We run after-school robotics classes in about forty centres, and our tutors repair the equipment themselves.
We want a tabletop humanoid robot kit, servo-driven and walking on two legs, for programming lessons and dancing.

1. We need 500 robots a year.
2. It has 19 driven joints, because our lesson programs address 19. It walks, sidesteps, squats, turns its head and raises its arms sideways above the shoulder. It swings an arm through 90 degrees in half a second.
3. It holds a pose on one leg for 5 seconds, with the other leg 30 degrees out to the side.
4. Each hand carries 50 g hooked onto it, at full arm's length.
5. It is no taller than 430 mm with straight legs and weighs no more than 2.3 kg, so that a child can carry it.
6. One charge lasts 1.5 hours of standing and gesturing; count on an average draw of 11 W. It recharges within 3 hours from the chargers that we own: 8.4 V, 1 A, for lithium packs, with a 5.5 x 2.5 mm barrel plug, centre positive.
7. It obeys a 2.4 GHz gamepad and spoken commands, plays music, and takes programs over our mini-B USB cables.
8. It works indoors, dry, at up to 35 °C. It falls over from standing several times in a lesson and must carry on.
9. A tutor replaces a failed joint drive with hand screwdrivers within 45 minutes. We want to stock few kinds of spares.
10. The cost ex works should be no more than US$450 a robot.
11. The maker is a small sheet-metal and assembly shop. There is money for one hard press tool in the first year and none for moulds. Assembly is by hand.

## Design

**Where nineteen joints go**

Walking and sidestepping need roll and pitch at hip and ankle and a bend at the knee: five joints a leg. Four in each arm (shoulder pitch and roll, elbow, wrist) and one in the neck make 19. That leaves no waist and no hip yaw, so the robot turns by shuffling. I accept this, because taking two joints from the arms for yaw would cost the gestures that the lessons use.

The hardest load is the one-leg pose. The pieces add up to about 2.0 kg, and I work the loads at that. The hip roll axes are 66 mm apart. About 1.2 kg of torso, head and arms then lies 33 mm inside the standing hip, and a free leg of 0.37 kg, swung 30 degrees out, lies about 130 mm away: 9.81 x (1.2 x 0.033 + 0.37 x 0.13) = 0.86 N m. I carry 0.91.

**One servo for every joint**

Belts or linkages would let the motors sit in the torso, but they add pivots, adjustment and spares. I put a servo at each joint and use the same one nineteen times: a bought metal-geared unit of 40 x 20 x 40.5 mm, 1.67 N m at stall on 7.4 V, about 0.55 N m for long periods, 375 degrees a second unloaded. A class with half that stall torque, 0.84 N m, couldn't hold the pose at all.

The servo has a second pivot opposite its output. A single-shaft servo is cheaper, but carries the limb from one side only. Here a fork grips two horns whose faces are 51.5 mm apart.

Axis by axis, against 0.55 N m steady and 1.67 N m stall:

- Hip roll: 0.91 N m, 54% of stall and over the steady rating. In walking, about 0.75 N m for half the time is 0.75 x √0.5 = 0.53 N m rms. At 2.1 kg that becomes 0.56, over the rating, so the gait must load the hip less or pause.
- Hip pitch: within its rating while the body's weight stays within 35 mm of the axis (1.6 x 9.81 x 0.035 = 0.55).
- Knee and ankle pitch: 0.65 N m on one leg, which is the weight above the knee about 40 mm off its axis. Short poses only.
- Ankle roll: 1.9 x 9.81 x 0.022 = 0.41 N m with the weight on the sole's inner flat edge; 0.78 on the outer one.
- Shoulder pitch and roll: arm level, 0.19 N m for its own weight plus 0.05 x 9.81 x 0.235 = 0.12 for the load, so 0.31.
- Elbow about 0.14 and wrist about 0.07 N m. The neck is vertical and lifts nothing.

The neck and both shoulder pitch joints hang on the driven horn alone, because their other ends lie inside the torso or are free. A level, loaded arm tilts the shoulder horn with about 0.38 N m. On the 5.3 mm spline root with its M3 hole (section modulus 13 mm³) that is 29 MPa. For falls, a 4 mm acrylic brace lies 1.3 mm behind the shoulder yoke's web to catch it. Under a hanging arm the web touches it only after tilting over 5 degrees, so the gap has to be matched to what the spline bears.

**Brackets from flat sheet**

Moulded limbs would be light, but no mould money exists, and most pieces are needed only 500 or 1,000 times a year. Printed limbs need no tools, but would take hours of machine time per robot. Sheet suits the shop. I choose aluminium 5052-H32, 1.2 mm thick, laser cut, bent and painted white; the same sheet in steel would weigh nearly three times as much.

One piece can earn the press tool. If every fork is the same yoke, a robot takes sixteen, or 8,000 a year; the next most common bracket, the servo holder, reaches 3,000. So the yoke is stamped, and the other sheet pieces are laser cut and, unless flat, bent on a brake.

Two yokes screwed web to web at right angles make a hip, an ankle or a forearm, with axes 2 x 26 = 52 mm apart. Axes that cross in one point would make a shorter leg, but need a special bracket at each place. The height allows the stack: 14.5 + 52 + 62.5 + 54.3 + 52 = 235 mm to the hip, 91.5 for the torso and 58 for the mask gives 385 mm.

In the upper arm two servo holders stand web to web, 73 mm between axes. In the thigh that length would raise the knee's load at the same lean by 73/54.3, from 0.65 to 0.87 N m. So one channel, the thigh guard, holds the hip pitch servo upright and the knee servo across it, 54.3 mm apart.

Guard and hand carry the hole patterns of both servo faces on both sides, so one shape serves left and right. Only the foot holder is handed. The sole is 1.5 mm sheet, 113.5 x 70 mm, set 10 mm outward of the ankle axis, which leaves 16 mm between the soles under vertical legs. The hand is a fixed channel with slotted fingers. It hooks and doesn't grip, which is all that 50 g asks.

A 1.2 mm sheet holds three M2 threads, too few, so frame and feet carry self-clinching nuts, and the crossed webs take loose nuts.

**A torso round the battery**

Front and back plate lie directly on the hip servos, 38.5 mm apart. Shoulder plates and a top plate close the frame. The pack lies between hip and shoulder servos, on one sheet shelf and under another. A slanted strap at each end, with a sintered nylon stop and a foam cushion, holds it.

The chargers settle two cells. At 11 W, 1.5 hours takes 16.5 Wh. A pack of 7.4 V and 2.2 Ah holds 16.3 Wh, just short of that. A 3 Ah pack would run longer, but at 1 A it takes 3 hours before the final taper, so it misses the recharge time.

All servos at rated torque draw 19 x 0.66 = 12.5 A; all stalled draw 38 A, until each switches itself off after 3 seconds. The supply passes a 30 A blade fuse and MOSFETs worked by two rocker switches in series. The controller board has 24 servo channels, each with a resettable fuse. The voice, music and radio modules and the speaker are bought and sit behind the chest cover.

**Leads that must bend with the limbs**

Each servo has its own three-core lead. Leg bundles run down the outside of the legs, tied to small holes in the yokes with plastic-coated wire, its twisted ends folded in. Each arm bundle leaves through a slot in the back cover and makes a free loop behind the shoulder. I estimate about 20 mm of slack at the worst pose. It can lean on the slot's painted edge, so this wants a long motion test.

**Building and mending**

Legs are built upward from the sole. The torso is built round its shelves and servos, the pack slides in from the right, and the straps close it. Then come legs, modules, chest cover and arms. The board goes on last, so the robot is wired and tried with its back open; four M3 screws then hold the back cover. To change a knee servo, a tutor takes off that cover, pulls the plugs of pack, switch and servo, untwists two wire ties, frees the lead from its wrap, and undoes the yoke and the case screws.

**Check against the brief**

- Nineteen joints: met. Head and arms: met, turning 90 degrees each way and rising sideways to 160. Walking, sidestepping and squatting: to be tested. The 90 degree swing takes 90/375 = 0.24 s unloaded; to be tested loaded.
- One-leg pose: the torque is there (0.91 of 1.67 N m), but over the steady rating. The yoke reaches 205 x 0.91 = 187 of 193 MPa, so it needs the thicker sheet here too. The controller limits it to 10 seconds; heating to be tested.
- 50 g at arm's length: met, 0.31 of 0.55 N m at the shoulder.
- Height: met, 385 mm. Mass: about 2.0 kg by the sum of the pieces, and about 2.1 kg with yokes of 2 mm and the larger pack; to be weighed.
- Run time: missed by about a minute on paper, 16.3/11 = 1.48 hours. Walking at about 20 W gives some 0.8 hours. The pack must grow to 2.4 Ah, for 7.4 x 2.4/11 = 1.61 hours if drained fully. The 1.5 hours take 16.5/17.8 = 93% of it, which a charge to only 8.3 V and an early warning may not leave; then the buyer must be asked about a longer charge. At the same density it is 18.5 x 2.4/2.2 = 20.2 mm thick, 1.7 mm more, but the upper shelf's tongue has only 0.5 mm left under the shoulder servos. How the torso makes room has to be worked out, and the time to the low-battery warning tested.
- Recharge: 2.2 hours plus the taper, about 2.7, or 2.9 with the larger pack; to be tested.
- Music: met, by an MP3 module and a 0.5 W speaker. Gamepad: the receiver sits behind the aluminium chest cover; its range is to be tested, and its aerial led out if that is short. USB: the back cover has an opening, but the board's mini-B socket isn't in the model yet, nor is the charging jack; to be tested. Spoken commands: to be tested against the noise of the running servos.
- Warm rooms: to be tested. Falls: missed on paper, and to be tested. In a full stall I expect the yoke's relief roots to yield locally, at about 205 MPa for each N m against 193. A fall can stall a joint, at 205 x 1.67 = 342 MPa. The stress falls with the square of the thickness, so the yoke needs at least 1.2 x √(342/193) = 1.6 mm, and more because wider bends narrow its web. At 2 mm the sixteen yokes weigh about 90 g more, which adds to the load on every leg joint. Sheet, lips and loads have to be worked out together before the die is cut.
- Repair in 45 minutes: to be tested. Nylon cable ties would need a cutter; the wire ties open by hand, and screwdrivers do the rest. One servo and one yoke cover most spares.
- Cost: not costed. Even with nothing else to pay for, a servo may cost no more than 450/19 = US$23.7; quotes have to be summed before release. The common servo, the one die and the laser-cut brackets serve it.

Other trade-offs: there are no brakes, so the robot sags when switched off. A stalled joint presses a child's finger 30 mm from its axis with 1.67/0.03 = 56 N, and the main switch is hard to reach under the back cover. So a second red rocker of the same kind, wired in series with it, sits on top of that cover, behind the head. A slap presses its raised end, which is off. A second slap would switch it on again, so after any power cut the controller must leave the servos limp until the gamepad calls them, which is still to be programmed. The joints' gaps need a finger-probe test, and any that traps the probe needs a guard. The model below still lacks the stronger yoke, the matched gap at the shoulder brace, the larger pack and the sockets for USB and charging; all must be in it before release. It has no balance sensor. A plumb arm's elbow yoke stands in line with the hip's, so the controller keeps the arm 10 degrees out as it swings past.

design.py (build123d, millimetres) builds the pieces and their assembly, and ends with product, the parts list, where each made piece names the folder of its shop programs. Its other words: bodies: what moves as one, the first standing still; joins: how the copies of a body hold; joints: a tree, each at 0 in the pose drawn; flexible: thin and springy; cables: drawn only; order: each copy with the way it comes from, and how far; show: about six seconds of the product at work; yearly: how many are made in a year; spec: the ratings, loads, sizes and flows of such a product; drives: what moves each axis; tools: tool points with their payload; balances: it walks, flies, swims or balances. Part 1 of 3:

FILE: design.py
"""Humanoid robot kit: 19 dual-shaft servos joined by white sheet-aluminium brackets."""
import math
from collections import namedtuple

from build123d import *


# ---- Sheet and screws
SHEET = 1.2  # every bracket but the soles; the inside bend radius is one thickness
BEND = 2 * SHEET  # outside radius of a bend
RELIEF = 1.3  # notch where a flange ends inside a blank
M2, M2_CLOSE, M2_CLEAR, M2_WIDE, M3, M3_CLOSE, M3_WIDE = 2, 2.2, 2.4, 2.6, 3, 3.2, 3.6  # ISO 273: close in boards and webs, medium in brackets, wide in covers
FORK_PLAY = 0.4  # between a servo and the two cheeks that are screwed to it; it takes up the bends' scatter and the coat
CLINCH_HOLE, CLINCH_SHANK, CLINCH_COLLAR, CLINCH_H = 3.6, 0.8, 4.1, 1.6  # miniature self-clinching nut M2
LEAD_IN = 0.3  # on splines, journals and their bores

# ---- Servo: the output is the z axis, the driven side is +z, the case's long end is +x
SERVO_L, SERVO_W, SERVO_NEAR = 40, 20, 10
SERVO_FAR = SERVO_L - SERVO_NEAR
PAD = 19.25  # from the middle of the case to each screw face
DECK, DECK_END, GEAR_COVER_D = 16.25, 5.5, 18  # the lower deck round the output, and the round cover on it
COLLAR_D, COLLAR_TOP = 13, 21.25
SEAMS = (-12, 10)
SPLINE_D, SPLINE_ROOT, SPLINE_TEETH = 5.9, 5.3, 25  # 25T standard servo spline
JOURNAL_D = 5  # the idler horn's boss
LEAD_Z, GROMMET = -15, (3, 6, 4)
DRIVEN_HOLES, COLLAR_SIDE_HOLES = [(20, -7), (20, 7), (27, 0)], [(8, -7.5), (8, 7.5)]
IDLER_HOLES = [(12, -7.5), (12, 7.5), (27, -7.5), (27, 7.5)]
CASE_SCREWS = [(-7.5, -7.5), (-7.5, 7.5)]
SERVO_HOLE_DEPTH = 6
STALL, STEADY, SERVO_SPEED = 1.67, 0.55, 375  # N m at 7.4 V, a third of that for long periods, degrees a second
VOLTS, STALL_AMPS = 7.4, 2
CLIP, CLIP_WALL, CLIP_X = (6, 8, 3.2), 0.8, 1  # holds a lead to the case's rear side, so far from the output
LEAD_LIFT = CLIP[2] / 2
# From the grommet round the case's end, 19 at most from the axis, as (x, y, heading); the yoke's lips pass at 23 and its web at 24.8
LEAD_HUG = [(-16.2, 1.3, 135), (-17.5, 4.5, 90), (-15.4, 9.5, 45), (-10.5, SERVO_W / 2 + LEAD_LIFT, 0)]

# ---- Horns, sold with the servo: z is measured from the middle of the case
HORN_D, HORN_T, HORN_FACE, HORN_CIRCLE = 20, 3, 25.75, 14
HORN_EDGE = 0.6  # leads the yoke's cheek on
HORN_HUB_D, HORN_SEAT = 9, COLLAR_TOP + 0.2
SPLINE_TOP, SOCKET_MOUTH, SPLINE_GRIP = 24, SPLINE_D + LEAD_IN, 0.02  # a push fit, without play
RECESS_D, RECESS_DEPTH = 6.4, 0.6
IDLER_FLOOR, IDLER_PLAY, IDLER_PILOT = 1.6, 0.2, 1.4
IDLER_IN, IDLER_OUT = 0.6, 0.25  # it gives way along its journal as the yoke slides on, and its screws then draw it to the cheek
IDLER_SEAT = PAD + IDLER_IN
JOURNAL_END = IDLER_SEAT + IDLER_FLOOR + IDLER_OUT
HORN_HOLES = [(HORN_CIRCLE / 2 * math.cos(a), HORN_CIRCLE / 2 * math.sin(a)) for a in map(math.radians, (0, 90, 180, 270))]
WEB_HOLES = [(HORN_CIRCLE / 2 * math.cos(a), HORN_CIRCLE / 2 * math.sin(a)) for a in map(math.radians, (45, 135, 225, 315))]

# ---- Yoke and servo holder: in the servo's axes, the web at +x
CHEEK_W, CHEEK_HOLE, WEB_HOLE = 20, 7.5, 6.2
YOKE_L, YOKE_HALF = 26, HORN_FACE + SHEET
YOKE_LIP, HOLDER_LIP = 5, 5.5  # along both edges of the web
LIP_HALF, LIP_GAP = CHEEK_W / 2 + SHEET, 0.3  # the lips run up to the cheeks and lie one thickness outside them, so the cheeks' bends keep their full width
LIP_RELIEF, WEB_NECK = 2 * SHEET, 17.2  # a wide round relief, and the web that it leaves to carry the joint's torque
TIE_X, TIE_Y = 17.5, 6
HOLDER_L, CLASP = 36.5, PAD + FORK_PLAY / 2 + SHEET  # CLASP: half the outside width of holder, guard, hand and foot holder
HOLDER_ROUND_X, HOLDER_END = 22.5, 9.3

# ---- Thigh guard: the hip pitch axis is x, the leg hangs toward -z, the front is -y
CHANNEL_BACK = 11.5  # from the servo's middle to the outside of the guard and of the hand
CHANNEL_TOP = -9.5
KNEE_Y, KNEE_Z, KNEE_TILT = 24.5, -48.5, 13  # the knee servo lies across the thigh, rising forward
GUARD_BOTTOM = -51
GUARD_CHEEK = [(-4, CHANNEL_TOP, 3), (10.3, -17.5, 4), (10.3, -36, 10), (15.3, -57.3, 2.5)]
GUARD_CHEVRON = (8, -23.5, -32.3, 3.6)  # half width, height of the tips, of the inner point, stroke

# ---- Hand: the wrist axis is y, the palm faces +x
HAND_SIDE = [(10.3, CHANNEL_TOP, 2), (10.3, -39, 8), (-7.5, -60, 12), (11.5, -87.7, 4.8), (3.3, -93.4, 4.8), (-5.5, -80, 1), (-9.1, -84.5, 0)]
HAND_NOTCH, HAND_CHEVRON = (17, -37), (13, -27.5, -46.5, 4.5)
HAND_HOLE_D, HAND_HOLE_Z = 13, -64
KNUCKLE_Z, FINGER_JOINT, FINGER_BEND = -94, 11.8, 30
FINGER_SLOT_W, FINGER_PITCH, FINGER_ROOT, FINGER_BAR = 4, 12.3, -78, 4

# ---- Foot: the ankle roll axis is y, the outer side is +x
SOLE_T, SOLE_W, SOLE_TOE, SOLE_HEEL, SOLE_RIM, TOE_CLIP = 1.5, 70, -58.5, 55, 7, 11
SOLE_HOLES_Y, SOLE_HOLE_Z = (-37, 43), 4.5
SOLE_SCREWS = [(x, y) for x in (-14, 14) for y in (-11, 11)]
SINK_D, SINK_CLEAR = 4.4, 2.4  # ISO 15065 countersink for an ISO 7046 M2 screw
FOOT_FLOOR, FOOT_RIM, FOOT_ENDS = -13, -4.3, (-11, 31)  # the sole's nuts stand between floor and servo
FOOT_HEEL = (HOLDER_END, SERVO_W / 2)  # from here outward the rear flange is as tall as the servo, and takes four screws
ANKLE_Z = SOLE_T - FOOT_FLOOR
SERVO_MID = SERVO_FAR - SERVO_L / 2

# ---- Torso: the origin is midway between the hip roll axes
HIP_X, SHOULDER_Z, TOP = 33, 71, 91.5
SIDE_X = 53  # inner face of the shoulder plates
SHOULDER_X = SIDE_X - PAD + HORN_FACE + YOKE_L  # the shoulder roll axes
BETWEEN, FACE = PAD, PAD + SHEET  # inner and outer face of front and back plate, which lie on the hip servos
WAIST_X, WAIST_Z, CHEST_X, TAPER = 43.5, 25, 53.8, 30  # the plates widen from the waist at this angle
PLATE_OUTLINE = [(WAIST_X, -11, 2), (WAIST_X, WAIST_Z, 3), (CHEST_X, WAIST_Z + (CHEST_X - WAIST_X) / math.tan(math.radians(TAPER)), 3), (CHEST_X, TOP - SHEET, 1)]
COLLAR_HOLE = COLLAR_D + 1
TOP_SCREWS = [(-40, 87), (0, 87), (40, 87)]
SIDE_SCREWS = [(48, 52.5), (48, 76)]
FLANGE, FLANGE_HOLE = 7.5, 4.5  # of straps and shelves, and where their nuts sit
STRAP_H, STRAP_PITCH, STRAP_RISE = 16, 10, 2  # it lies flush with the plates' slanted edge; its middle is so far above the waist
TOP_FLANGE = 9
SIDE_BOTTOM, SIDE_FLANGE, SIDE_FLANGE_Z = 41.5, 10, (48.5, 80)  # the pack slides out under it
SIDE_SPARE = (9, 45)
LOOP_TOP, LOOP_CLIP, LOOP_SLOT = 103.5, 5, (20, 9, 95.8)  # slot: length, width, height
BRACE_T, BRACE_W, BRACE_TOP = 4, 21.4, 90  # the clear plate between the covers
BRACE_WINDOW, BRACE_RING = HORN_D + 1, HORN_D + 7  # the ring round the horn is wider than the plate and the covers give way to it
BRACE_SCREW_Z, HEAD_HOLE = 85.5, 4.5  # its own screw comes from inside; it is clocked by the heads of the servo's screws
GROMMET_HOLE, GROMMET_BORE, GROMMET_FLANGE, GROMMET_T, GROMMET_GROOVE = 14, 10, 18, 2, 1.5
GROMMET_LIFT = (GROMMET_GROOVE - SHEET) / 2
WINDOW_Z, NECK_PORT, HIP_PORT, PORT_SLOT = 73, (8.5, 11.9), (28, 13.5), (12, 5)  # cable ways; each passes its leads' plugs
NECK_TAIL = (5.5, 9.5, 79)  # where the neck's sleeve ends inside the torso; it still lines its slot when the turning head draws it up
LEG_ANCHOR, ARM_ANCHOR, ANCHOR_HALF = (40, 14.5), (42.5, WINDOW_Z), 3  # where the four bundles are tied to the back plate
PACK_PORT, PACK_MOUTH = (43.5, 42.5), 5  # on the right; it opens to the plate's edge, so the pack's leads are laid in and their plug needn't pass
OVAL_BORE, OVAL_HOLE, OVAL_FLANGE, OVAL_T = (10, 6), (12, 8), (15, 11), 1.2  # its slit grommet
PACK_ANCHOR, PACK_ANCHOR_HALF, PACK_LIFT = (40.7, 54), 2.2, 7.6  # where the pack's leads are tied to the back plate
BACK_WINDOW, BACK_WINDOW_Z = (64, 13), 55  # lets the air round the shoulder servos out

# ---- Battery bay
BATTERY, BATTERY_R = (66, 36, 18.5), 2
LINER = (64, 32, 0.3)  # insulating paper on each shelf
SIDE_PAD = (60, 14, 1)  # foam on front and back plate; the pack slides in between them with 0.25 a side
FLOOR_Z, HEADROOM = 18, 1.2  # one shelf is the floor and one, turned over, the roof; air lies between them and the servos
BATTERY_Z = FLOOR_Z + LINER[2]
ROOF_Z = BATTERY_Z + BATTERY[2] + HEADROOM + LINER[2]
SHELF_FLANGE_W, SHELF_PITCH = 28, 19
FLARE, FLARE_W, FLARE_ANGLE = 5, 12, 12  # a tongue that leads the pack in from the right; the leads rise beside it
CUSHION, CUSHION_SQUEEZE = (30, 12, 3), 1  # foam on each stop; it grips the pack only as the strap is screwed on
STOP_X = BATTERY[0] / 2 + CUSHION[2] - CUSHION_SQUEEZE  # the stops' flat faces: with its cushion crushed flat the pack is still 1.4 clear of the straps' nuts
STOP_W, STOP_Z, STOP_LEDGE = 32, (18.4, 31.4), 5  # between the nuts; the pack's leads leave over the ledge
STOP_LIP, STOP_PLAY = 1.5, 0.15  # a lip over each cut edge of the strap locates the stop, and keeps the leads off the upper one
STICKER_R = 2  # corners of liners, pads and cushions
PULL_TAB, PULL_TAB_Y, PULL_TAB_OUT = (36, 10, 0.2), -11, 14

# ---- Covers: five facets each
COVER_HALF, COVER_EDGE, COVER_TOP, COVER_SIDE_Z = SIDE_X + 2 * SHEET, 11, 90, 44
FACET = 15  # each slanted facet runs so far in x and in y
COVER_SCREWS = [(14, 82), (14, 51.5)]
CHEST_Y, CHEST_FOLD_Z, CHEST_BOTTOM, CHEST_CHIN, COLLAR_NOTCH = 41, 21.5, 9, 34.3, (31, 6)
LIGHTNING = [(0, 49.7), (5.2, 58.2), (10.5, 55.3), (19, 64.2), (10.8, 49.2), (6.8, 52.2), (1.8, 47.4), (5.9, 39.1), (0, 44.7)]
BACK_FOLD_Z, BACK_BOTTOM = 18, 11
BACK_LID_HALF, BACK_LID_Y = 33, 23  # top and bottom flange
BACK_VENT, BACK_VENTS, BACK_VENT_PITCH, BACK_VENT_Z = (46, 3), 9, 7, 51
ARM_PORT = (32, WINDOW_Z, 10)  # y, z and width of the slot that slides over the arm's bundle
SWITCH_X, SWITCH_Y, SWITCH_CUT, SWITCH_TILT = 2, 45.5, (19.2, 13), 10
STOP_SWITCH = (-15, 47.5)  # on the cover's top, behind the head; its body stands clear of the board's upper leads
SOCKET_NOTCH = (26, 35)  # width and far edge of the opening for the USB and charging sockets

# ---- Mask: the origin is on the neck axis, on the top plate
MASK_Y, MASK_HALF, MASK_CHIN, MASK_CHEEK = -32.6, 13.2, 0.8, 18.5
EAR_ANGLE, EAR_APEX, TIP_R = 50, (14.7, 61.8), 0.75  # every point is blunted
MASK_SEAT = HORN_FACE + PAD
MASK_FLANGE_END = -9
BROW_SLOT, BROW_PITCH = [(4.6, 34.7), (10.3, 38.9), (10.3, 40.9), (4.6, 36.7)], 3.8
EYE_SLOT = [(3.4, 22.2), (8.4, 25.2), (10.3, 30), (5.4, 26.6)]
CREST, NOSE = (2.7, 41.9, 35), (1.8, 13.3, 8.8)  # half width, top, tip

# ---- Electrics
BOARD_W, BOARD_H, BOARD_T, BOARD_Z = 70, 72, 1.6, 49
BOARD_NOTCH, BOARD_GAP = (13, 4), (14, 18)  # at both lower corners, for the hip leads; in the upper edge, for the leads from the window
BOARD_HOLES = [(-17, -31), (17, -31), (-30.5, 31.5), (30.5, 31.5)]
BOARD_SEAT_D, BOARD_SEAT_H = 4.2, 6  # self-clinching standoff M3, flush with the back plate's inner face
Spacer = namedtuple("Spacer", "thread pitch flats length stud depth")
STANDOFF, PILLAR = Spacer(M2, 0.4, 4, 5, 3, 3.5), Spacer(M3, 0.5, 5.5, 30, 6, 6)  # under the modules; between board and back cover
BACK_Y = BETWEEN + BOARD_SEAT_H + BOARD_T + PILLAR.length + SHEET
PITCH, PIN, PIN_HOLE, CHANNELS = 2.54, 0.64, 1, 6  # 2.54 mm pin header; signal, supply and ground across
HEADER_H, PIN_ABOVE, PIN_BELOW, PLUG_H = 2.5, 6, 3, 14
CONTACT_GRIP = 0.03
HEADERS = {"right leg": (25, 0.5, 0), "right arm": (25, 17.5, 0), "left leg": (-25, 0.5, 180), "left arm": (-25, 17.5, 180)}
Connector = namedtuple("Connector", "poles pitch length width height depth grip pin tail hole")
XT60 = Connector(2, 7.2, 15.5, 8.1, 14, 7.5, 11, 3.5, 4.3, 4.5)  # Amass XT60; its clipped end is minus
XT60_EXIT = 7.5  # the plug's angled cap lets the leads out at its side, so far above the socket's mouth
XH2, PH2 = Connector(2, 2.5, 7.4, 5.8, 7, 5, 2.8, PIN, PIN, 1), Connector(2, 2, 5.9, 4.5, 6, 4.5, 2, 0.5, 0.5, 0.75)  # JST XH and PH
PH3 = PH2._replace(poles=3, length=7.9)
# On the board: what is plugged in, and its socket's (piece, kind, x, y, turn). With the back cover off, finger and thumb take the pack's plug by its two ends.
SOCKETS = {"pack": ("Battery", XT60, 29.5, -18, -90), "switch": ("Switch", XH2, -29.5, -27, 0), "Eye light": ("Two-pole", PH2, 11, 22, 90),
           "Music module": ("Module", PH3, 11, 30.5, 90), "Radio receiver": ("Module", PH3, -11, 30.5, 270), "Voice module": ("Module", PH3, -11, 21, 270)}
JACK, JACK_PEG, JACK_PEG_D = (11, -26.6), (-3.2, -6.3), 2.13  # CUI PJ-079BH barrel jack 5.5 x 2.5: its centre pin's leg, and its peg from there
MODULE, MODULE_HOLES = (22, 32, 1.6), [(0, -12.5), (0, 12.5)]
MODULE_X, MODULE_Z = 26.5, 74  # their white upper edges show in the chest's collar
MODULES = {"Voice module": (0, 51, -90), "Music module": (-MODULE_X, MODULE_Z, -90), "Radio receiver": (MODULE_X, MODULE_Z, 90)}  # the microphone lies behind the chest's opening
MODULE_SOCKETS = {"Voice module": Pos(-7.5, 0) * Rot(0, 0, 90), "Music module": Pos(0, 7), "Radio receiver": Pos(0, 7)}
SPEAKER_SOCKET = Pos(7.5, 0) * Rot(0, 0, 90)  # on the music module
SPEAKER_D, SPEAKER_H, MAGNET_D, SPEAKER_Z, TAPE_T = 28, 5, 13.5, 24.5, 1
EYE_BOARD, EYE_BOARD_Z = (18, 22, 0.8), 31.5
LEAD_D, JUMPER_D, EYE_LEAD_D = 1.3, 1, 1.2  # LEAD_D: the thickness of a servo's three-core ribbon
WRAP_D, THIN_WRAP_D, SLEEVE_D, POWER_SLEEVE_D = 7, 5.5, 4, 4.3  # POWER_SLEEVE_D: over each of the pack's 3.5 mm leads
WRAP_LIFT = 5.6  # from the sheet to the middle of a tied bundle: it runs just outside the screw heads
WRAP_X = YOKE_HALF + WRAP_LIFT
# Each arm's free loop as (outward, back, up) on the upper arm: the shoulder servo's branch, the bundle from the elbow, and where they meet.
ARM_LOOP = {-1: ([(7, 24, 20), (16, 39, 15), (20, 51, 5)], [(-3, 32, -48), (7, 49, -29)], (16, 56, -7)),
            1: ([(6, 22, 19.5), (13, 29, 8)], [(2, 35, -59), (12, 46, -47), (15, 46, -30)], (13, 38, -13))}
# From that fork to the back cover's slot, as (outward, back, up) from the torso: a service loop that nothing holds
ARM_RETURN = {-1: [(95, 64, 105), (86, 76, 97), (76, 75, 84), (70, 63, 74), (67, 44, 72)],
              1: [(91, 41, 92), (83, 61, 86), (75, 64, 74), (69, 54, 66), (63, 38, 70)]}
# Each leg's leads under the back cover, and the side from which they arch into their plugs; on the right they keep low, clear of the fingers on the pack's plug.
LEG_RISE = {-1: ([(29, 31, 15), (24, 33, 20), (21.5, 35, 31), (18, 41, 37)], (5.5, -3)), 1: ([(30, 34, 14.8), (28, 44, 18), (27, 51, 30)], (-1, -5))}
# The pack's leads from their tie on, as (outward, back, up, heading above the level): slack enough to draw the plug.
PACK_LOOP = [(40.7, 31, 61.5, 45), (40.7, 38.5, 64.5, 0), (41, 46, 61.5, -45), (41.3, 49, 54, -90)]
TIE_W, TIE_T = 1, 1  # coated wire, twisted shut by hand

# ---- Pose: degrees from hanging; pitch is positive backward, roll outward
RIGHT, LEFT = -1, 1
ARM_POSE = {RIGHT: (26, 29, -64, -1), LEFT: (34, 33.5, -63, -1)}  # shoulder pitch, shoulder roll, elbow, wrist
STRADDLE = 10
THIGH_PITCH = {RIGHT: -42.5, LEFT: -39}
SHIN_L, THIGH_L = YOKE_L + HOLDER_L, math.hypot(KNEE_Y, KNEE_Z)
THIGH_LEAN = math.degrees(math.atan2(KNEE_Y, -KNEE_Z))  # of the line from hip to knee, behind the guard
THIGH_DROP = {s: THIGH_L * math.cos(math.radians(a + THIGH_LEAN)) for s, a in THIGH_PITCH.items()}
SHIN_PITCH = {RIGHT: 10.5}
KNEE_DROP = THIGH_DROP[RIGHT] + SHIN_L * math.cos(math.radians(SHIN_PITCH[RIGHT]))
SHIN_PITCH[LEFT] = math.degrees(math.acos((KNEE_DROP - THIGH_DROP[LEFT]) / SHIN_L))  # both soles stand on the floor
HIP_Z = ANKLE_Z + (4 * YOKE_L + KNEE_DROP) * math.cos(math.radians(STRADDLE))

THROUGH = 200
FLIP = Rot(180, 0, 0)
LOW = (Align.CENTER, Align.CENTER, Align.MIN)
HIGH = (Align.CENTER, Align.CENTER, Align.MAX)


# ================================================================ sketches
def both(points):
    """The points, and their mirror images about the first axis's zero in reverse order."""
    return [*points, *[(-p[0], *p[1:]) for p in reversed(points) if p[0]]]


def outline(corners):
    """A polygon of (u, v) or (u, v, corner radius)."""
    area = sum(a[0] * b[1] - a[1] * b[0] for a, b in zip(corners, [*corners[1:], corners[0]]))
    with BuildSketch() as shape:
        Polygon(*[c[:2] for c in (corners if area > 0 else corners[::-1])], align=None)
        for corner in corners:
            if len(corner) > 2 and corner[2]:
                fillet(shape.vertices().sort_by_distance((*corner[:2], 0))[0], corner[2])
    return shape.sketch


def bent(points, t=SHEET):
    """Section of a sheet whose outer skin follows the points, bent one way with an inside radius of t."""
    skin = [Vector(*p) for p in points]
    ways = [(b - a).normalized() for a, b in zip(skin, skin[1:])]
    inward = [Vector(0, 0, math.copysign(1, ways[0].cross(ways[1]).Z)).cross(w) for w in ways]
    inner = [p + (a + b) * (t / (1 + a.dot(b))) for p, a, b in zip(skin, [inward[0], *inward], [*inward, inward[-1]])]
    radii = [0, *[t] * (len(skin) - 2), 0]
    return outline([*[(p.X, p.Y, 2 * r) for p, r in zip(skin, radii)], *[(p.X, p.Y, r) for p, r in zip(inner[::-1], radii)]])


def circles(centres, d):
    with BuildSketch() as shape:
        with Locations(*centres):
            Circle(d / 2)
    return shape.sketch


def poles(kind):
    """A connector's contacts, from pole 1 on."""
    return [((k - (kind.poles - 1) / 2) * kind.pitch, 0) for k in range(kind.poles)]


def keyed(kind, wall=0):
    """The section of a plug: two clipped corners, beside pole 1, let it in one way only."""
    x, y = kind.length / 2 - wall, kind.width / 2 - wall
    clip = y / 2
    return outline([(x, -y), (x, y), (clip - x, y), (-x, y - clip), (-x, clip - y), (clip - x, -y)])


def chevron(half, tips, point, stroke):
    return outline(both([(0, point - stroke), (half, tips - stroke), (half, tips), (0, point)]))


def spline(play=0):
    step = math.pi / SPLINE_TEETH
    radii = [((SPLINE_ROOT if k % 2 else SPLINE_D) + play) / 2 for k in range(2 * SPLINE_TEETH)]
    return [(r * math.cos(k * step), r * math.sin(k * step)) for k, r in enumerate(radii)]


def setback(angle):
    """From the outer corner of a bend to where its flat begins."""
    return BEND * math.tan(math.radians(angle / 2))


def at_knee(points):
    """Holes of the knee servo as (y, z) of the thigh."""
    c, s = math.cos(math.radians(KNEE_TILT)), math.sin(math.radians(KNEE_TILT))
    return [(KNEE_Y - a * c + b * s, KNEE_Z + a * s + b * c) for a, b in points]


def at_strap(points):
    """Points of the left strap, (outward, along its slope), as (x, z) of the torso."""
    c, s = math.cos(math.radians(TAPER)), math.sin(math.radians(TAPER))
    return [(WAIST_X + a * c + (STRAP_RISE + b) * s, WAIST_Z - a * s + (STRAP_RISE + b) * c) for a, b in points]


def hanging(points):
    """Holes of a servo that hangs from its output, as (across, z)."""
    return [(b, -a) for a, b in points]


GUARD_IDLER_HOLES = [p for p in IDLER_HOLES if p != IDLER_HOLES[1]]
GUARD_DRIVEN, GUARD_IDLER = hanging(DRIVEN_HOLES) + at_knee(DRIVEN_HOLES), hanging(GUARD_IDLER_HOLES) + at_knee(GUARD_IDLER_HOLES)
FOOT_DRIVEN, FOOT_SPARE = ([p for p in holes if p[1] < 0] for holes in (DRIVEN_HOLES + COLLAR_SIDE_HOLES, IDLER_HOLES + CASE_SCREWS))
STRAP_HOLES = [(-FLANGE_HOLE, s * STRAP_PITCH / 2) for s in (-1, 1)]
STRAP_SCREWS = at_strap(STRAP_HOLES)
FLOOR_SCREWS, ROOF_SCREWS = (both([(SHELF_PITCH / 2, z)]) for z in (FLOOR_Z - FLANGE_HOLE, ROOF_Z + FLANGE_HOLE))
SHOULDER_SCREWS = [(y, SHOULDER_Z + z) for y, z in hanging(DRIVEN_HOLES)]
BOARD_PILLARS = [(x, BOARD_Z + y) for x, y in BOARD_HOLES]
MODULE_PLACES = {name: Location(Plane.XZ) * Pos(x, z, FACE) * Rot(0, 0, turn) for name, (x, z, turn) in MODULES.items()}
MODULE_PILLARS = [((p := (at * Pos(*hole)).position).X, p.Z) for at in MODULE_PLACES.values() for hole in MODULE_HOLES]
BOARD_OUTLINE = both([(x, y, 1) for x, y in [(BOARD_W / 2 - BOARD_NOTCH[0], -BOARD_H / 2), (BOARD_W / 2 - BOARD_NOTCH[0], BOARD_NOTCH[1] - BOARD_H / 2), (BOARD_W / 2, BOARD_NOTCH[1] - BOARD_H / 2),
                                              (BOARD_W / 2, BOARD_H / 2), (BOARD_GAP[0] / 2, BOARD_H / 2), (BOARD_GAP[0] / 2, BOARD_H / 2 - BOARD_GAP[1])]])
HEADER_PINS = [((i - 1) * PITCH, (k - (CHANNELS - 1) / 2) * PITCH) for k in range(CHANNELS) for i in range(3)]
ANCHORS = both([LEG_ANCHOR, ARM_ANCHOR])
HEADER_PLACES = {name: Pos(x, y) * Rot(0, 0, turn) for name, (x, y, turn) in HEADERS.items()}
SOCKET_PLACES = {name: Pos(x, y) * Rot(0, 0, turn) for name, (_, _, x, y, turn) in SOCKETS.items()}


# ================================================================ brackets
def lipped_web(plain, length, half, height):
    """Turns up both edges of a U's web at x = length, and pierces it; a round relief parts each lip's bend from the cheeks' bends."""
    relief = half - BEND - LIP_RELIEF / 2
    with BuildPart() as bracket:
        add(plain)
        with BuildSketch():
            with Locations((length, -LIP_HALF), (length, LIP_HALF)):
                Rectangle(2 * BEND, 2 * BEND)
        extrude(amount=relief, both=True, mode=Mode.SUBTRACT)
        with BuildSketch():
            add(bent([(length - height, -LIP_HALF), (length, -LIP_HALF), (length, LIP_HALF), (length - height, LIP_HALF)]))
        extrude(amount=relief, both=True)
        with BuildSketch():  # the lips' ends
            with Locations((length - (height + BEND) / 2, 0)):
                with GridLocations(0, 2 * LIP_HALF - SHEET, 1, 2):
                    Rectangle(height - BEND, SHEET)
        extrude(amount=half - SHEET - LIP_GAP, both=True)
        with BuildSketch(Plane.YZ.offset(length)):
            with GridLocations(WEB_NECK + LIP_HALF, 2 * relief, 2, 2):
                SlotOverall(LIP_HALF, LIP_RELIEF)
            Circle(WEB_HOLE / 2)
            add(circles(WEB_HOLES, M2_CLOSE))
        extrude(amount=-BEND, mode=Mode.SUBTRACT)
    return bracket.part


def make_yoke():
    with BuildPart() as yoke:
        with BuildSketch(Plane.XZ):
            add(bent([(-CHEEK_W, -YOKE_HALF), (YOKE_L, -YOKE_HALF), (YOKE_L, YOKE_HALF), (-CHEEK_W, YOKE_HALF)]))
        extrude(amount=CHEEK_W, both=True)
        with BuildSketch():
            SlotCenterPoint((YOKE_L, 0), (0, 0), CHEEK_W)
            Circle(CHEEK_HOLE / 2, mode=Mode.SUBTRACT)
            add(circles([*HORN_HOLES, (TIE_X, -TIE_Y), (TIE_X, TIE_Y)], M2_CLEAR), mode=Mode.SUBTRACT)
        extrude(amount=THROUGH, both=True, mode=Mode.INTERSECT)
    return lipped_web(yoke.part, YOKE_L, YOKE_HALF, YOKE_LIP)


def make_servo_holder():
    half = CHEEK_W / 2
    with BuildPart() as holder:
        with BuildSketch(Plane.XZ):
            add(bent([(0, -CLASP), (HOLDER_L, -CLASP), (HOLDER_L, CLASP), (0, CLASP)]))
        extrude(amount=half, both=True)
        with BuildSketch():  # round cheek on the driven side
            Rectangle(2 * HOLDER_ROUND_X, 2 * CHEEK_W)
            add(circles([(HOLDER_ROUND_X, 0)], CHEEK_W), mode=Mode.SUBTRACT)
            add(circles(DRIVEN_HOLES, M2_CLEAR))
        extrude(amount=CLASP, mode=Mode.SUBTRACT)
        with BuildSketch():  # square cheek on the idler side
            Rectangle(CHEEK_W + 2 * HOLDER_END, 2 * CHEEK_W)
            add(outline([(HOLDER_END, -half, 2), (HOLDER_L, -half), (HOLDER_L, half), (HOLDER_END, half, 2)]), mode=Mode.SUBTRACT)
            add(circles(IDLER_HOLES, M2_CLEAR))
        extrude(amount=-CLASP, mode=Mode.SUBTRACT)
    return lipped_web(holder.part, HOLDER_L, CLASP, HOLDER_LIP)


def make_thigh_guard():
    front = -CHANNEL_BACK
    with BuildPart() as guard:
        with BuildSketch():
            add(bent([(-CLASP, KNEE_Y), (-CLASP, front), (CLASP, front), (CLASP, KNEE_Y)]))
        extrude(amount=-THROUGH)
        with BuildSketch(Plane.YZ):  # both cheeks carry both hole patterns, so one guard serves both legs
            add(outline([(front - 1, CHANNEL_TOP), *GUARD_CHEEK, (front + BEND, GUARD_BOTTOM), (front - 1, GUARD_BOTTOM)]))
            add(circles(GUARD_DRIVEN + GUARD_IDLER, M2_CLEAR), mode=Mode.SUBTRACT)
        extrude(amount=THROUGH, both=True, mode=Mode.INTERSECT)
        with BuildSketch(Plane.XZ):
            add(chevron(*GUARD_CHEVRON))
        extrude(amount=CHANNEL_BACK, mode=Mode.SUBTRACT)
    return guard.part


def make_hand():
    back, flange_end = -CHANNEL_BACK, HAND_SIDE[-1][1]
    first, second = (Vector(math.sin(a), -math.cos(a)) for a in map(math.radians, (FINGER_BEND, 2 * FINGER_BEND)))
    middle = Vector(back, KNUCKLE_Z) + first * FINGER_JOINT
    tip, slot_end, across = middle + second * FINGER_JOINT, middle + second * (FINGER_JOINT - FINGER_BAR), Vector(-second.Y, second.X)
    with BuildPart() as hand:
        with BuildSketch():
            add(bent([(CHEEK_W, -CLASP), (back, -CLASP), (back, CLASP), (CHEEK_W, CLASP)]))
        extrude(amount=-THROUGH)
        with BuildSketch(Plane.XZ):  # a thumb on each side, so one hand serves both arms
            add(outline([(back - 1, CHANNEL_TOP), *HAND_SIDE, (back - 1, flange_end)]))
            add(circles(hanging(DRIVEN_HOLES + IDLER_HOLES), M2_CLEAR), mode=Mode.SUBTRACT)
        extrude(amount=THROUGH, both=True, mode=Mode.INTERSECT)
        with BuildSketch(Plane.XZ):  # fingers
            add(bent([(back, flange_end), (back, KNUCKLE_Z), (middle.X, middle.Y), (tip.X, tip.Y)]))
        extrude(amount=CLASP, both=True)
        fillet([min(hand.edges(), key=lambda e: (e.center() - Vector(tip.X, s * CLASP, tip.Y)).length) for s in (-1, 1)], 2)
        with BuildSketch(Plane.YZ.offset(back)):
            add(outline(both([(0, HAND_NOTCH[1]), (HAND_NOTCH[0], CHANNEL_TOP)])))
            add(chevron(*HAND_CHEVRON))
            add(circles([(0, HAND_HOLE_Z)], HAND_HOLE_D))
            for s in (-1, 1):  # the fingers widen again below the side bends
                add(outline([(s * (CLASP - BEND), flange_end), (s * CLASP, flange_end), (s * CLASP, KNUCKLE_Z + BEND)]))
        extrude(amount=SHEET, mode=Mode.SUBTRACT)
        ends = [slot_end - across * 10, slot_end + across * 3]
        with BuildSketch(*[Plane.XZ.offset(k * FINGER_PITCH) for k in (-1, 0, 1)]):
            add(outline([(back - 5, FINGER_ROOT), (back - 5, ends[0].Y), *[(p.X, p.Y) for p in ends], (0, FINGER_ROOT)]))
        extrude(amount=FINGER_SLOT_W / 2, both=True, mode=Mode.SUBTRACT)
    return hand.part


def make_sole():
    half, flat, rim_end = SOLE_W / 2, SOLE_W / 2 - 2 * SOLE_T, SOLE_TOE + TOE_CLIP
    with BuildPart() as sole:
        with BuildSketch(Plane.XZ.offset(-SOLE_HEEL)):
            add(bent([(-half, SOLE_RIM), (-half, 0), (half, 0), (half, SOLE_RIM)], SOLE_T))
        extrude(amount=SOLE_HEEL - rim_end)
        fillet(sole.edges().filter_by(Axis.X).group_by(Axis.Z)[-1], 2)
        with BuildSketch():
            add(outline(both([(half - TOE_CLIP, SOLE_TOE, 2), (flat, rim_end - SOLE_T), (flat, rim_end)])))
        extrude(amount=SOLE_T)
        with BuildSketch(Plane.YZ):
            add(circles([(y, SOLE_HOLE_Z) for y in SOLE_HOLES_Y], M2_CLEAR))
        extrude(amount=half, both=True, mode=Mode.SUBTRACT)
        with Locations(*[FLIP * Pos(*p) for p in SOLE_SCREWS]):
            CounterSinkHole(SINK_CLEAR / 2, SINK_D / 2, 2 * SOLE_T, counter_sink_angle=90)
    return sole.part


def make_foot_holder():
    """Of the left foot."""
    with BuildPart() as holder:
        with BuildSketch(Plane.YZ.offset(FOOT_ENDS[0])):
            add(bent([(-CLASP, FOOT_RIM), (-CLASP, FOOT_FLOOR), (CLASP, FOOT_FLOOR), (CLASP, FOOT_HEEL[1])]))
        extrude(amount=FOOT_ENDS[1] - FOOT_ENDS[0])
        with BuildSketch(Plane.XZ):
            add(outline([(FOOT_ENDS[0], FOOT_RIM), (FOOT_HEEL[0], FOOT_RIM, 1), (FOOT_HEEL[0], SERVO_W), (FOOT_ENDS[0], SERVO_W)]))
        extrude(amount=-CLASP, mode=Mode.SUBTRACT)
        fillet([e for e in holder.edges().filter_by(Axis.Y) if e.center().Z > 0 or (e.center().Z > FOOT_RIM - 0.01 and abs(e.center().X - SERVO_MID) > SERVO_L / 2)], 1.5)
        for amount, holes in ((CLASP, FOOT_DRIVEN + FOOT_SPARE), (-CLASP, IDLER_HOLES)):
            with BuildSketch(Plane.XZ):
                Circle(COLLAR_HOLE / 2)
                add(circles(holes, M2_CLEAR))
            extrude(amount=amount, mode=Mode.SUBTRACT)
        with BuildSketch():
            add(circles([(SERVO_MID + x, y) for x, y in SOLE_SCREWS], CLINCH_HOLE))
        extrude(amount=FOOT_FLOOR, mode=Mode.SUBTRACT)
    return holder.part


def make_right_foot_holder():
    with BuildPart() as holder:
        mirror(make_foot_holder(), about=Plane.YZ)
    return holder.part


# ================================================================ torso
def torso_plate(servo_holes):
    """What front and back plate share; they lie flat, with the torso's z as their y."""
    hip = [(HIP_X - a, b) for a, b in servo_holes + CASE_SCREWS]
    with BuildSketch() as shape:
        add(outline(both(PLATE_OUTLINE)))
        add(circles(both([(HIP_X, 0)]), COLLAR_HOLE), mode=Mode.SUBTRACT)
        add(circles(both([*hip, *STRAP_SCREWS, *SIDE_SCREWS]) + TOP_SCREWS + FLOOR_SCREWS + ROOF_SCREWS, M2_CLEAR), mode=Mode.SUBTRACT)
        add(circles([(0, WINDOW_Z)], GROMMET_HOLE), mode=Mode.SUBTRACT)
    return shape.sketch


def make_front_plate():
    with BuildPart() as plate:
        with BuildSketch():
            add(torso_plate(DRIVEN_HOLES + COLLAR_SIDE_HOLES + IDLER_HOLES[2:]))
            add(circles(MODULE_PILLARS, CLINCH_HOLE), mode=Mode.SUBTRACT)
        extrude(amount=SHEET)
    return plate.part


def make_back_plate():
    with BuildPart() as plate:
        with BuildSketch():
            add(torso_plate(IDLER_HOLES))
            add(circles(BOARD_PILLARS, BOARD_SEAT_D), mode=Mode.SUBTRACT)
            add(circles([(x, z + s * ANCHOR_HALF) for x, z in ANCHORS for s in (-1, 1)], M2_CLEAR), mode=Mode.SUBTRACT)
            with Locations(*both([HIP_PORT])):
                SlotOverall(*PORT_SLOT, mode=Mode.SUBTRACT)
            with Locations((0, BACK_WINDOW_Z)):
                SlotOverall(*BACK_WINDOW, mode=Mode.SUBTRACT)
            with Locations(PACK_PORT):
                SlotOverall(*OVAL_HOLE, mode=Mode.SUBTRACT)
                Rectangle(CHEST_X, PACK_MOUTH, align=(Align.MIN, Align.CENTER), mode=Mode.SUBTRACT)
            add(circles([(PACK_ANCHOR[0] + s * PACK_ANCHOR_HALF, PACK_ANCHOR[1]) for s in (-1, 1)], M2_CLEAR), mode=Mode.SUBTRACT)
        extrude(amount=SHEET)
    return plate.part


def make_top_plate():
    """Its upper face is z = 0."""
    with BuildPart() as plate:
        with BuildSketch(Plane.YZ):
            add(bent([(-BETWEEN, -TOP_FLANGE), (-BETWEEN, 0), (BETWEEN, 0), (BETWEEN, -TOP_FLANGE)]))
        extrude(amount=SIDE_X - FORK_PLAY, both=True)
        with BuildSketch():
            Circle(WEB_HOLE / 2)
            add(circles(WEB_HOLES, M2_CLEAR))
            with Locations(NECK_PORT):
                SlotOverall(*PORT_SLOT)
        extrude(amount=-SHEET, mode=Mode.SUBTRACT)
        with BuildSketch(Plane.XZ):
            add(circles([(x, z - TOP) for x, z in TOP_SCREWS], CLINCH_HOLE))
        extrude(amount=BETWEEN, both=True, mode=Mode.SUBTRACT)
    return plate.part


def make_shoulder_plate():
    """With the lifting loop; in the torso's axes, on the left side."""
    outer, flat = SIDE_X + SHEET, BETWEEN - BEND
    with BuildPart() as plate:
        with BuildSketch(Plane.XY.offset(SIDE_FLANGE_Z[0])):
            add(bent([(outer - SIDE_FLANGE, -BETWEEN), (outer, -BETWEEN), (outer, BETWEEN), (outer - SIDE_FLANGE, BETWEEN)]))
        extrude(amount=SIDE_FLANGE_Z[1] - SIDE_FLANGE_Z[0])
        with BuildSketch(Plane.YZ.offset(SIDE_X)):
            add(outline(both([(flat, SIDE_BOTTOM, 1), (flat, LOOP_TOP - LOOP_CLIP, 1), (flat - LOOP_CLIP, LOOP_TOP, 1)])))
        extrude(amount=SHEET)
        with BuildSketch(Plane.YZ.offset(SIDE_X)):
            with Locations((0, LOOP_SLOT[2])):
                SlotOverall(*LOOP_SLOT[:2])
            add(circles([(0, SHOULDER_Z)], COLLAR_HOLE))
            add(circles([*SHOULDER_SCREWS, *both([SIDE_SPARE]), (0, BRACE_SCREW_Z)], M2_CLEAR))
            add(circles(both(COVER_SCREWS), CLINCH_HOLE))  # on both edges, so one plate serves both sides
        extrude(amount=SHEET, mode=Mode.SUBTRACT)
        with BuildSketch(Plane.XZ):
            add(circles(SIDE_SCREWS, CLINCH_HOLE))
        extrude(amount=BETWEEN, both=True, mode=Mode.SUBTRACT)
    return plate.part


def make_shoulder_brace():
    """It lies flat, with the torso's z as its y."""
    *pair, (_, lowest) = SHOULDER_SCREWS
    with BuildPart() as brace:
        with BuildSketch():
            add(outline(both([(BRACE_W / 2, SIDE_BOTTOM, 1), (BRACE_W / 2, BRACE_TOP, 1)])))
            with Locations((0, SHOULDER_Z)):
                Circle(BRACE_RING / 2)
                Circle(BRACE_WINDOW / 2, mode=Mode.SUBTRACT)
            SlotCenterPoint((0, SIDE_BOTTOM), (0, lowest), HEAD_HOLE, mode=Mode.SUBTRACT)
            add(circles(pair, HEAD_HOLE), mode=Mode.SUBTRACT)
            add(circles([(0, BRACE_SCREW_Z)], M2), mode=Mode.SUBTRACT)  # tapped
        extrude(amount=BRACE_T)
    return brace.part


def make_battery_strap():
    """Closes the battery bay; its outer face is x = 0."""
    with BuildPart() as strap:
        with BuildSketch():
            add(bent([(-FLANGE, -BETWEEN), (0, -BETWEEN), (0, BETWEEN), (-FLANGE, BETWEEN)]))
        extrude(amount=STRAP_H / 2, both=True)
        fillet(strap.edges().filter_by(Axis.Y).group_by(Axis.X)[0], FLANGE - FLANGE_HOLE)  # keeps the flanges' corners off the pack's skin
        with BuildSketch(Plane.XZ):
            add(circles(STRAP_HOLES, CLINCH_HOLE))
        extrude(amount=BETWEEN, both=True, mode=Mode.SUBTRACT)
    return strap.part


def make_battery_shelf():
    """Shields the pack from the servos' heat and guides it; the side toward the pack is z = 0."""
    end, flare = BATTERY[0] / 2, math.radians(FLARE_ANGLE)
    with BuildPart() as shelf:
        with BuildSketch(Plane.XZ):
            add(bent([(0, 0), (-end, 0), (-end - FLARE * math.cos(flare), -FLARE * math.sin(flare))]))
        extrude(amount=FLARE_W / 2, both=True)
        with BuildSketch():
            RectangleRounded(BATTERY[0] - SHEET, 2 * (BETWEEN - BEND), 2)
        extrude(amount=-SHEET)
        with BuildSketch(Plane.YZ):
            add(bent([(-BETWEEN, -FLANGE), (-BETWEEN, 0), (BETWEEN, 0), (BETWEEN, -FLANGE)]))
        extrude(amount=SHELF_FLANGE_W / 2, both=True)
        with BuildSketch(Plane.XZ):
            add(circles([(x, z - FLOOR_Z) for x, z in FLOOR_SCREWS], CLINCH_HOLE))
        extrude(amount=BETWEEN, both=True, mode=Mode.SUBTRACT)
    return shelf.part


def faceted_cover(depth, fold_z, chin, bottom):
    """What both covers share: a face at y = -depth, two slanted facets that taper downward, and two sides."""
    fold, back = COVER_HALF - FACET, setback(45)
    slant = FACET * math.sqrt(2) - back
    with BuildPart() as cover:
        with BuildSketch(Plane.XY.offset(bottom)):
            add(bent(both([(COVER_HALF, -COVER_EDGE), (COVER_HALF, FACET - depth), (fold, -depth)])))
        extrude(amount=COVER_TOP - bottom)
        with BuildSketch(Plane.YZ):
            add(circles([(0, SHOULDER_Z)], BRACE_RING + 2 * COVER_EDGE - BRACE_W))
        extrude(amount=COVER_HALF, both=True, mode=Mode.SUBTRACT)
        for s in (RIGHT, LEFT):
            with BuildSketch(Plane(origin=(s * fold, -depth, 0), x_dir=(s, 1, 0), z_dir=(1, -s, 0))):
                add(outline([(back, 0), (back, fold_z), (slant, COVER_SIDE_Z), (THROUGH, COVER_SIDE_Z), (THROUGH, 0)]))
            extrude(amount=depth, both=True, mode=Mode.SUBTRACT)
            with BuildSketch(Plane.XZ):
                add(outline([(s * chin, 0), (s * chin, bottom), (s * (fold - back), fold_z), (s * THROUGH, fold_z), (s * THROUGH, 0)]))
            extrude(amount=THROUGH, mode=Mode.SUBTRACT)
    return cover.part


def make_chest_cover():
    with BuildPart() as cover:
        add(faceted_cover(CHEST_Y, CHEST_FOLD_Z, CHEST_CHIN, CHEST_BOTTOM))
        with BuildSketch(Plane.YZ):
            add(circles([(-y, z) for y, z in COVER_SCREWS], M2_WIDE))
        extrude(amount=COVER_HALF, both=True, mode=Mode.SUBTRACT)
        with BuildSketch(Plane.XZ):
            add(outline(both([(0, COVER_TOP - COLLAR_NOTCH[1]), (COLLAR_NOTCH[0], COVER_TOP)])))
            add(outline(both(LIGHTNING)))  # the sound opening
        extrude(amount=CHEST_Y, mode=Mode.SUBTRACT)
    return cover.part


def make_back_cover():
    """Drawn like the chest cover, facing -y; it is fitted turned round."""
    with BuildPart() as cover:
        add(faceted_cover(BACK_Y, BACK_FOLD_Z, BACK_LID_HALF, BACK_BOTTOM + BEND))
        with BuildSketch(Plane.YZ):
            SlotCenterPoint((0, ARM_PORT[1]), (-ARM_PORT[0], ARM_PORT[1]), ARM_PORT[2])
        extrude(amount=COVER_HALF, both=True, mode=Mode.SUBTRACT)
        fillet([e for e in cover.edges().filter_by(Axis.X) if e.center().Y > -BRACE_RING and abs(e.center().Z - ARM_PORT[1]) < ARM_PORT[2] / 2 + 0.1], 1)  # the slot's mouth
        with BuildSketch(Plane.XZ):
            with Locations((0, COVER_TOP)):
                Rectangle(2 * BACK_LID_HALF, 2 * BEND)
                with Locations(*both([(BACK_LID_HALF + RELIEF / 2, 0)])):
                    SlotOverall(2 * (BEND + RELIEF), RELIEF, rotation=90)
        extrude(amount=BACK_Y, mode=Mode.SUBTRACT)
        with BuildSketch(Plane.YZ):
            add(bent([(-BACK_LID_Y, BACK_BOTTOM), (-BACK_Y, BACK_BOTTOM), (-BACK_Y, COVER_TOP), (-BACK_LID_Y, COVER_TOP)]))
        extrude(amount=BACK_LID_HALF, both=True)
        with BuildSketch(Plane.XZ.offset(BACK_Y)):
            with Locations((0, BACK_VENT_Z)):
                with GridLocations(BACK_VENT_PITCH, 0, BACK_VENTS, 1):
                    SlotOverall(*BACK_VENT, rotation=90)
            add(circles(BOARD_PILLARS, M3_WIDE))
        extrude(amount=-SHEET, mode=Mode.SUBTRACT)
        with BuildSketch(Plane.XY.offset(BACK_BOTTOM)):
            with Locations((-SWITCH_X, -SWITCH_Y)):
                Rectangle(*SWITCH_CUT)
            RectangleRounded(SOCKET_NOTCH[0], 2 * SOCKET_NOTCH[1], 1)
        extrude(amount=SHEET, mode=Mode.SUBTRACT)
        with BuildSketch(Plane.XY.offset(COVER_TOP)):
            with Locations((-STOP_SWITCH[0], -STOP_SWITCH[1])):
                Rectangle(*SWITCH_CUT)
        extrude(amount=-SHEET, mode=Mode.SUBTRACT)
    return cover.part

def make_mask():
    back, flat = setback(EAR_ANGLE), MASK_HALF - setback(EAR_ANGLE)
    brow = MASK_SEAT - SHEET - SHEET / 2  # the ears' folds end below the top bend
    c, s = math.cos(math.radians(EAR_ANGLE)), math.sin(math.radians(EAR_ANGLE))
    with BuildPart() as mask:
        with BuildSketch(Plane.XY.offset(MASK_CHEEK)):  # the two folds end square
            add(bent(both([(MASK_HALF + (back + 1) * c, MASK_Y + (back + 1) * s), (MASK_HALF, MASK_Y)])))
        extrude(amount=brow - MASK_CHEEK)
        for side in (RIGHT, LEFT):
            with BuildSketch(Plane(origin=(side * MASK_HALF, MASK_Y, 0), x_dir=(side * c, s, 0), z_dir=(s, -side * c, 0))):
                add(outline([(back + 1, MASK_CHEEK), (*EAR_APEX, TIP_R), (back + 1, brow)]))
            extrude(amount=-side * SHEET)
        with BuildSketch(Plane.XZ.offset(-MASK_Y)):  # chin
            add(outline(both([(0, MASK_CHIN - TIP_R, TIP_R), (flat, MASK_CHEEK)])))
        extrude(amount=-SHEET)
        with BuildSketch(Plane.YZ):  # top flange
            add(bent([(MASK_Y, brow), (MASK_Y, MASK_SEAT + SHEET), (MASK_FLANGE_END, MASK_SEAT + SHEET)]))
        extrude(amount=SERVO_W / 2, both=True)
        fillet(mask.edges().filter_by(Axis.Z).group_by(Axis.Y)[-1], 2)
        with BuildSketch(Plane.XY.offset(MASK_SEAT)):
            add(circles(hanging(IDLER_HOLES), M2_CLEAR))
        extrude(amount=SHEET, mode=Mode.SUBTRACT)
        with BuildSketch(Plane.XZ.offset(-MASK_Y)):
            add(outline(EYE_SLOT))
            with Locations((0, 0), (0, -BROW_PITCH)):
                add(outline(BROW_SLOT))
            mirror(about=Plane.YZ)
            for half, top, tip in (CREST, NOSE):
                add(outline(both([(0, tip), (half, top)])))
        extrude(amount=-SHEET, mode=Mode.SUBTRACT)
    return mask.part


# ================================================================ board, stop, cushion
def make_controller_board():
    with BuildPart() as board:
        with BuildSketch():
            add(outline(BOARD_OUTLINE))
            add(circles(BOARD_HOLES, M3_CLOSE), mode=Mode.SUBTRACT)
            with Locations(JACK):
                add(circles([JACK_PEG], JACK_PEG_D), mode=Mode.SUBTRACT)
            for name, (_, kind, *_) in SOCKETS.items():
                with Locations(SOCKET_PLACES[name]):
                    add(circles(poles(kind), kind.hole), mode=Mode.SUBTRACT)
            with Locations(*HEADER_PLACES.values()):
                add(circles(HEADER_PINS, PIN_HOLE), mode=Mode.SUBTRACT)
        extrude(amount=BOARD_T)
    return board.part


def make_battery_stop():
    """Squares the slanted strap to the pack's end. Its section lies flat, with the torso's z as its y."""
    seat = STRAP_H / 2 + STOP_PLAY
    lower, upper = (at_strap([(-SHEET, s * seat), (0, s * seat), (0, s * (seat + STOP_LIP))]) for s in (-1, 1))
    crest = (upper[0][0] - STOP_LIP / 2, upper[2][1] + STOP_LIP / 4, 2)
    with BuildPart() as stop:
        with BuildSketch():
            add(outline([(STOP_X, STOP_Z[0], 0.5), *lower[::-1], *upper[:2], (*upper[2], 0.5), crest, (STOP_X + STOP_LEDGE, STOP_Z[1], 5), (STOP_X, STOP_Z[1], 0.5)]))
        extrude(amount=STOP_W / 2, both=True)
    return stop.part


def make_battery_cushion():
    """As cut, before it is squeezed."""
    return make_sticker(CUSHION)


# ================================================================ bought parts
def horn(seat):
    """A disc on a hub, which begins at z = seat."""
    with BuildPart() as blank:
        with Locations((0, 0, HORN_FACE)):
            Cylinder(HORN_D / 2, HORN_T, align=HIGH)
            chamfer(blank.edges().group_by(Axis.Z)[-1], HORN_EDGE)
            Cylinder(HORN_HUB_D / 2, HORN_FACE - seat, align=HIGH)
    return blank.part


def make_driven_horn():
    with BuildPart() as disc:
        add(horn(HORN_SEAT))
        with BuildSketch(Plane.XY.offset(HORN_SEAT)):
            add(outline(spline(-SPLINE_GRIP)))
        extrude(amount=SPLINE_TOP - HORN_SEAT, mode=Mode.SUBTRACT)
        with Locations((0, 0, HORN_SEAT)):
            Cone(SOCKET_MOUTH / 2, 0, SOCKET_MOUTH / 2, align=LOW, mode=Mode.SUBTRACT)
        with Locations((0, 0, HORN_FACE)):
            CounterBoreHole(M3_CLOSE / 2, RECESS_D / 2, RECESS_DEPTH)
            with Locations(*HORN_HOLES):
                Hole(M2 / 2)
    return disc.part


def make_idler_horn():
    with BuildPart() as disc:
        add(horn(IDLER_SEAT))
        with Locations((0, 0, HORN_FACE)):  # the centre screw's head lies well below the face
            CounterBoreHole((JOURNAL_D + IDLER_PLAY) / 2, RECESS_D / 2, HORN_FACE - IDLER_SEAT - IDLER_FLOOR)
            with Locations(*HORN_HOLES):
                Hole(IDLER_PILOT / 2)
        chamfer(disc.edges().group_by(Axis.Z)[0], LEAD_IN)
    return disc.part


def make_servo_case():
    with BuildPart() as case:
        with BuildSketch(Plane.XY.offset(-PAD)):
            with Locations((SERVO_MID, 0)):
                RectangleRounded(SERVO_L, SERVO_W, 1)
        extrude(amount=2 * PAD)
        chamfer(case.edges().group_by(Axis.Z)[0] + case.edges().group_by(Axis.Z)[-1], 0.5)
        with BuildSketch(Plane.XY.offset(DECK)):
            with Locations((DECK_END - SERVO_W / 2, 0)):
                Rectangle(SERVO_W, 2 * SERVO_W)
            Circle(GEAR_COVER_D / 2, mode=Mode.SUBTRACT)
        extrude(amount=PAD - DECK, mode=Mode.SUBTRACT)
        with BuildSketch(*[Plane.XY.offset(z) for z in SEAMS]):  # between the three shells
            with Locations((SERVO_MID, 0)):
                Rectangle(SERVO_L + 1, SERVO_W + 1)
                RectangleRounded(SERVO_L - 0.4, SERVO_W - 0.4, 0.8, mode=Mode.SUBTRACT)
        extrude(amount=0.3, mode=Mode.SUBTRACT)
        Cylinder(COLLAR_D / 2, COLLAR_TOP, align=LOW)
        Cylinder(JOURNAL_D / 2, JOURNAL_END, align=HIGH)
        chamfer(case.edges().group_by(Axis.Z)[0], LEAD_IN)
        with Locations((-SERVO_NEAR, 0, LEAD_Z)):
            Box(2 * GROMMET[0], *GROMMET[1:])
        with Locations((0, 0, DECK)):
            Cylinder(SPLINE_D / 2 + 0.03, PAD, align=LOW, mode=Mode.SUBTRACT)
        with Locations(*[Pos(*p, PAD) for p in DRIVEN_HOLES + COLLAR_SIDE_HOLES], *[FLIP * Pos(*p, PAD) for p in IDLER_HOLES]):
            Hole(M2 / 2, SERVO_HOLE_DEPTH)
        with Locations(*[FLIP * Pos(*p, PAD) for p in CASE_SCREWS]):
            Hole(1.6, 0.6)
        with Locations(FLIP * Pos(0, 0, JOURNAL_END)):
            Hole(1.15, 7)
    return case.part


def make_servo_output():
    with BuildPart() as output:
        with Locations((0, 0, DECK)):
            Cylinder(SPLINE_D / 2, COLLAR_TOP - DECK, align=LOW)
        with BuildSketch(Plane.XY.offset(COLLAR_TOP)):
            add(outline(spline()))
        extrude(amount=SPLINE_TOP - COLLAR_TOP)
        with Locations((0, 0, SPLINE_TOP)):
            Hole(M3 / 2, SERVO_HOLE_DEPTH + 0.5)
    return output.part


def pan_screw(d, length, head_d, head_h, point=0.0):
    tip = [(0.2, -length), (d / 2, point - length)] if point else [(0.38 * d, -length), (d / 2, 0.12 * d - length)]
    with BuildPart() as screw:
        with BuildSketch(Plane.XZ):
            add(outline([(0, -length), *tip, (d / 2, 0), (head_d / 2, 0), (head_d / 2, head_h, 0.55 * head_h), (0, head_h)]))
        revolve(axis=Axis.Z)
        with BuildSketch(Plane.XY.offset(head_h)):  # cross recess
            Rectangle(0.52 * head_d, 0.13 * head_d)
            Rectangle(0.13 * head_d, 0.52 * head_d)
        extrude(amount=-0.6 * head_h, mode=Mode.SUBTRACT)
    return screw.part


def make_screw_m2(length):
    return pan_screw(M2, length, 4, 1.6)


def make_screw_m3():
    return pan_screw(M3, 6, 5.6, 2.4)


def make_idler_screw():
    return pan_screw(1.8, 5, 3.4, 1.5, point=1.4)


def make_idler_centre_screw():
    return pan_screw(3, 6, 5.7, 2.49, point=2.4)


def make_sole_screw():
    with BuildPart() as screw:
        with BuildSketch(Plane.XZ):
            add(outline([(0, -4), (0.8, -4), (M2 / 2, -3.8), (M2 / 2, (M2 - SINK_D) / 2), (1.9, 1.9 - SINK_D / 2), (1.9, 0), (0, 0)]))
        revolve(axis=Axis.Z)
        with BuildSketch():  # cross recess
            Rectangle(1.9, 0.5)
            Rectangle(0.5, 1.9)
        extrude(amount=-0.9, mode=Mode.SUBTRACT)
    return screw.part


def make_nut():
    with BuildPart() as nut:
        with BuildSketch():
            RegularPolygon(2, 6, major_radius=False)
            Circle(M2 / 2, mode=Mode.SUBTRACT)
        extrude(amount=1.6)
    return nut.part


def make_clinch_nut():
    """z = 0 is the sheet's face; the shank lies in the hole."""
    with BuildPart() as nut:
        Cylinder(CLINCH_HOLE / 2, CLINCH_SHANK, align=HIGH)
        Cylinder(CLINCH_COLLAR / 2, 0.5, align=LOW)
        Cylinder(1.4, CLINCH_H, align=LOW)
        Hole(M2 / 2)
    return nut.part


def make_standoff(size):
    with BuildPart() as standoff:
        with BuildSketch():
            RegularPolygon(size.flats / 2, 6, major_radius=False)
        extrude(amount=size.length)
        Cylinder(size.thread / 2, size.stud, align=HIGH)
        chamfer(standoff.edges().group_by(Axis.Z)[0], 0.25)
        with Locations((0, 0, size.length)):
            Hole(size.thread / 2, size.depth)
    return standoff.part


def make_board_seat():
    with BuildPart() as seat:
        Cylinder(BOARD_SEAT_D / 2, BOARD_SEAT_H, align=LOW)
        Hole(M3 / 2)
    return seat.part


def make_cable_tie(half, wide=WRAP_D, thick=WRAP_D, lift=WRAP_LIFT):
    """Through two small holes, each `half` from the middle, and round a bundle that lies `lift` off the sheet; z = 0 is the sheet's far face."""
    inner, side, r, crown = half - TIE_T / 2, wide / 2, thick / 2, SHEET + lift + thick / 2
    with BuildPart() as tie:
        with BuildSketch(Plane.YZ):
            for gap, mode in ((TIE_T, Mode.ADD), (0, Mode.SUBTRACT)):
                leg = [(inner + gap, -gap, gap), (inner + gap, SHEET + 1), (side + gap, crown - r - 0.5)]
                add(outline(both([*leg, (side + gap, crown + gap, r + gap - 0.05)])), mode=mode)
        extrude(amount=TIE_W / 2, both=True)
        with Locations((0, max(half + TIE_T / 2, side + 1.5), crown - r - 1)):
            Box(3.4, 3, 3.4)  # the twist, folded in
    return tie.part


def make_grommet():
    """z = 0 is the upper side of its groove."""
    with BuildPart() as grommet:
        with Locations((0, 0, GROMMET_T / 2), (0, 0, -GROMMET_GROOVE - GROMMET_T / 2)):
            Cylinder(GROMMET_FLANGE / 2, GROMMET_T)
        fillet(grommet.edges(), 0.4 * GROMMET_T)
        Cylinder(GROMMET_HOLE / 2, GROMMET_GROOVE, align=HIGH)
        Hole(GROMMET_BORE / 2)
        fillet(grommet.edges().filter_by(GeomType.CIRCLE).filter_by(lambda e: abs(e.radius - GROMMET_BORE / 2) < 0.01), 0.2 * GROMMET_T)
    return grommet.part


def make_oval_grommet():
    """z = 0 is the upper side of its groove."""
    with BuildPart() as grommet:
        with BuildSketch(Plane.XY, Plane.XY.offset(-GROMMET_GROOVE - OVAL_T)):
            SlotOverall(*OVAL_FLANGE)
        extrude(amount=OVAL_T)
        with BuildSketch():
            SlotOverall(*OVAL_HOLE)
        extrude(amount=-GROMMET_GROOVE)
        with BuildSketch():
            SlotOverall(*OVAL_BORE)
        extrude(amount=GROMMET_GROOVE + OVAL_T, both=True, mode=Mode.SUBTRACT)
        fillet(grommet.edges().group_by(Axis.Z)[0] + grommet.edges().group_by(Axis.Z)[-1], OVAL_T / 2)
    return grommet.part
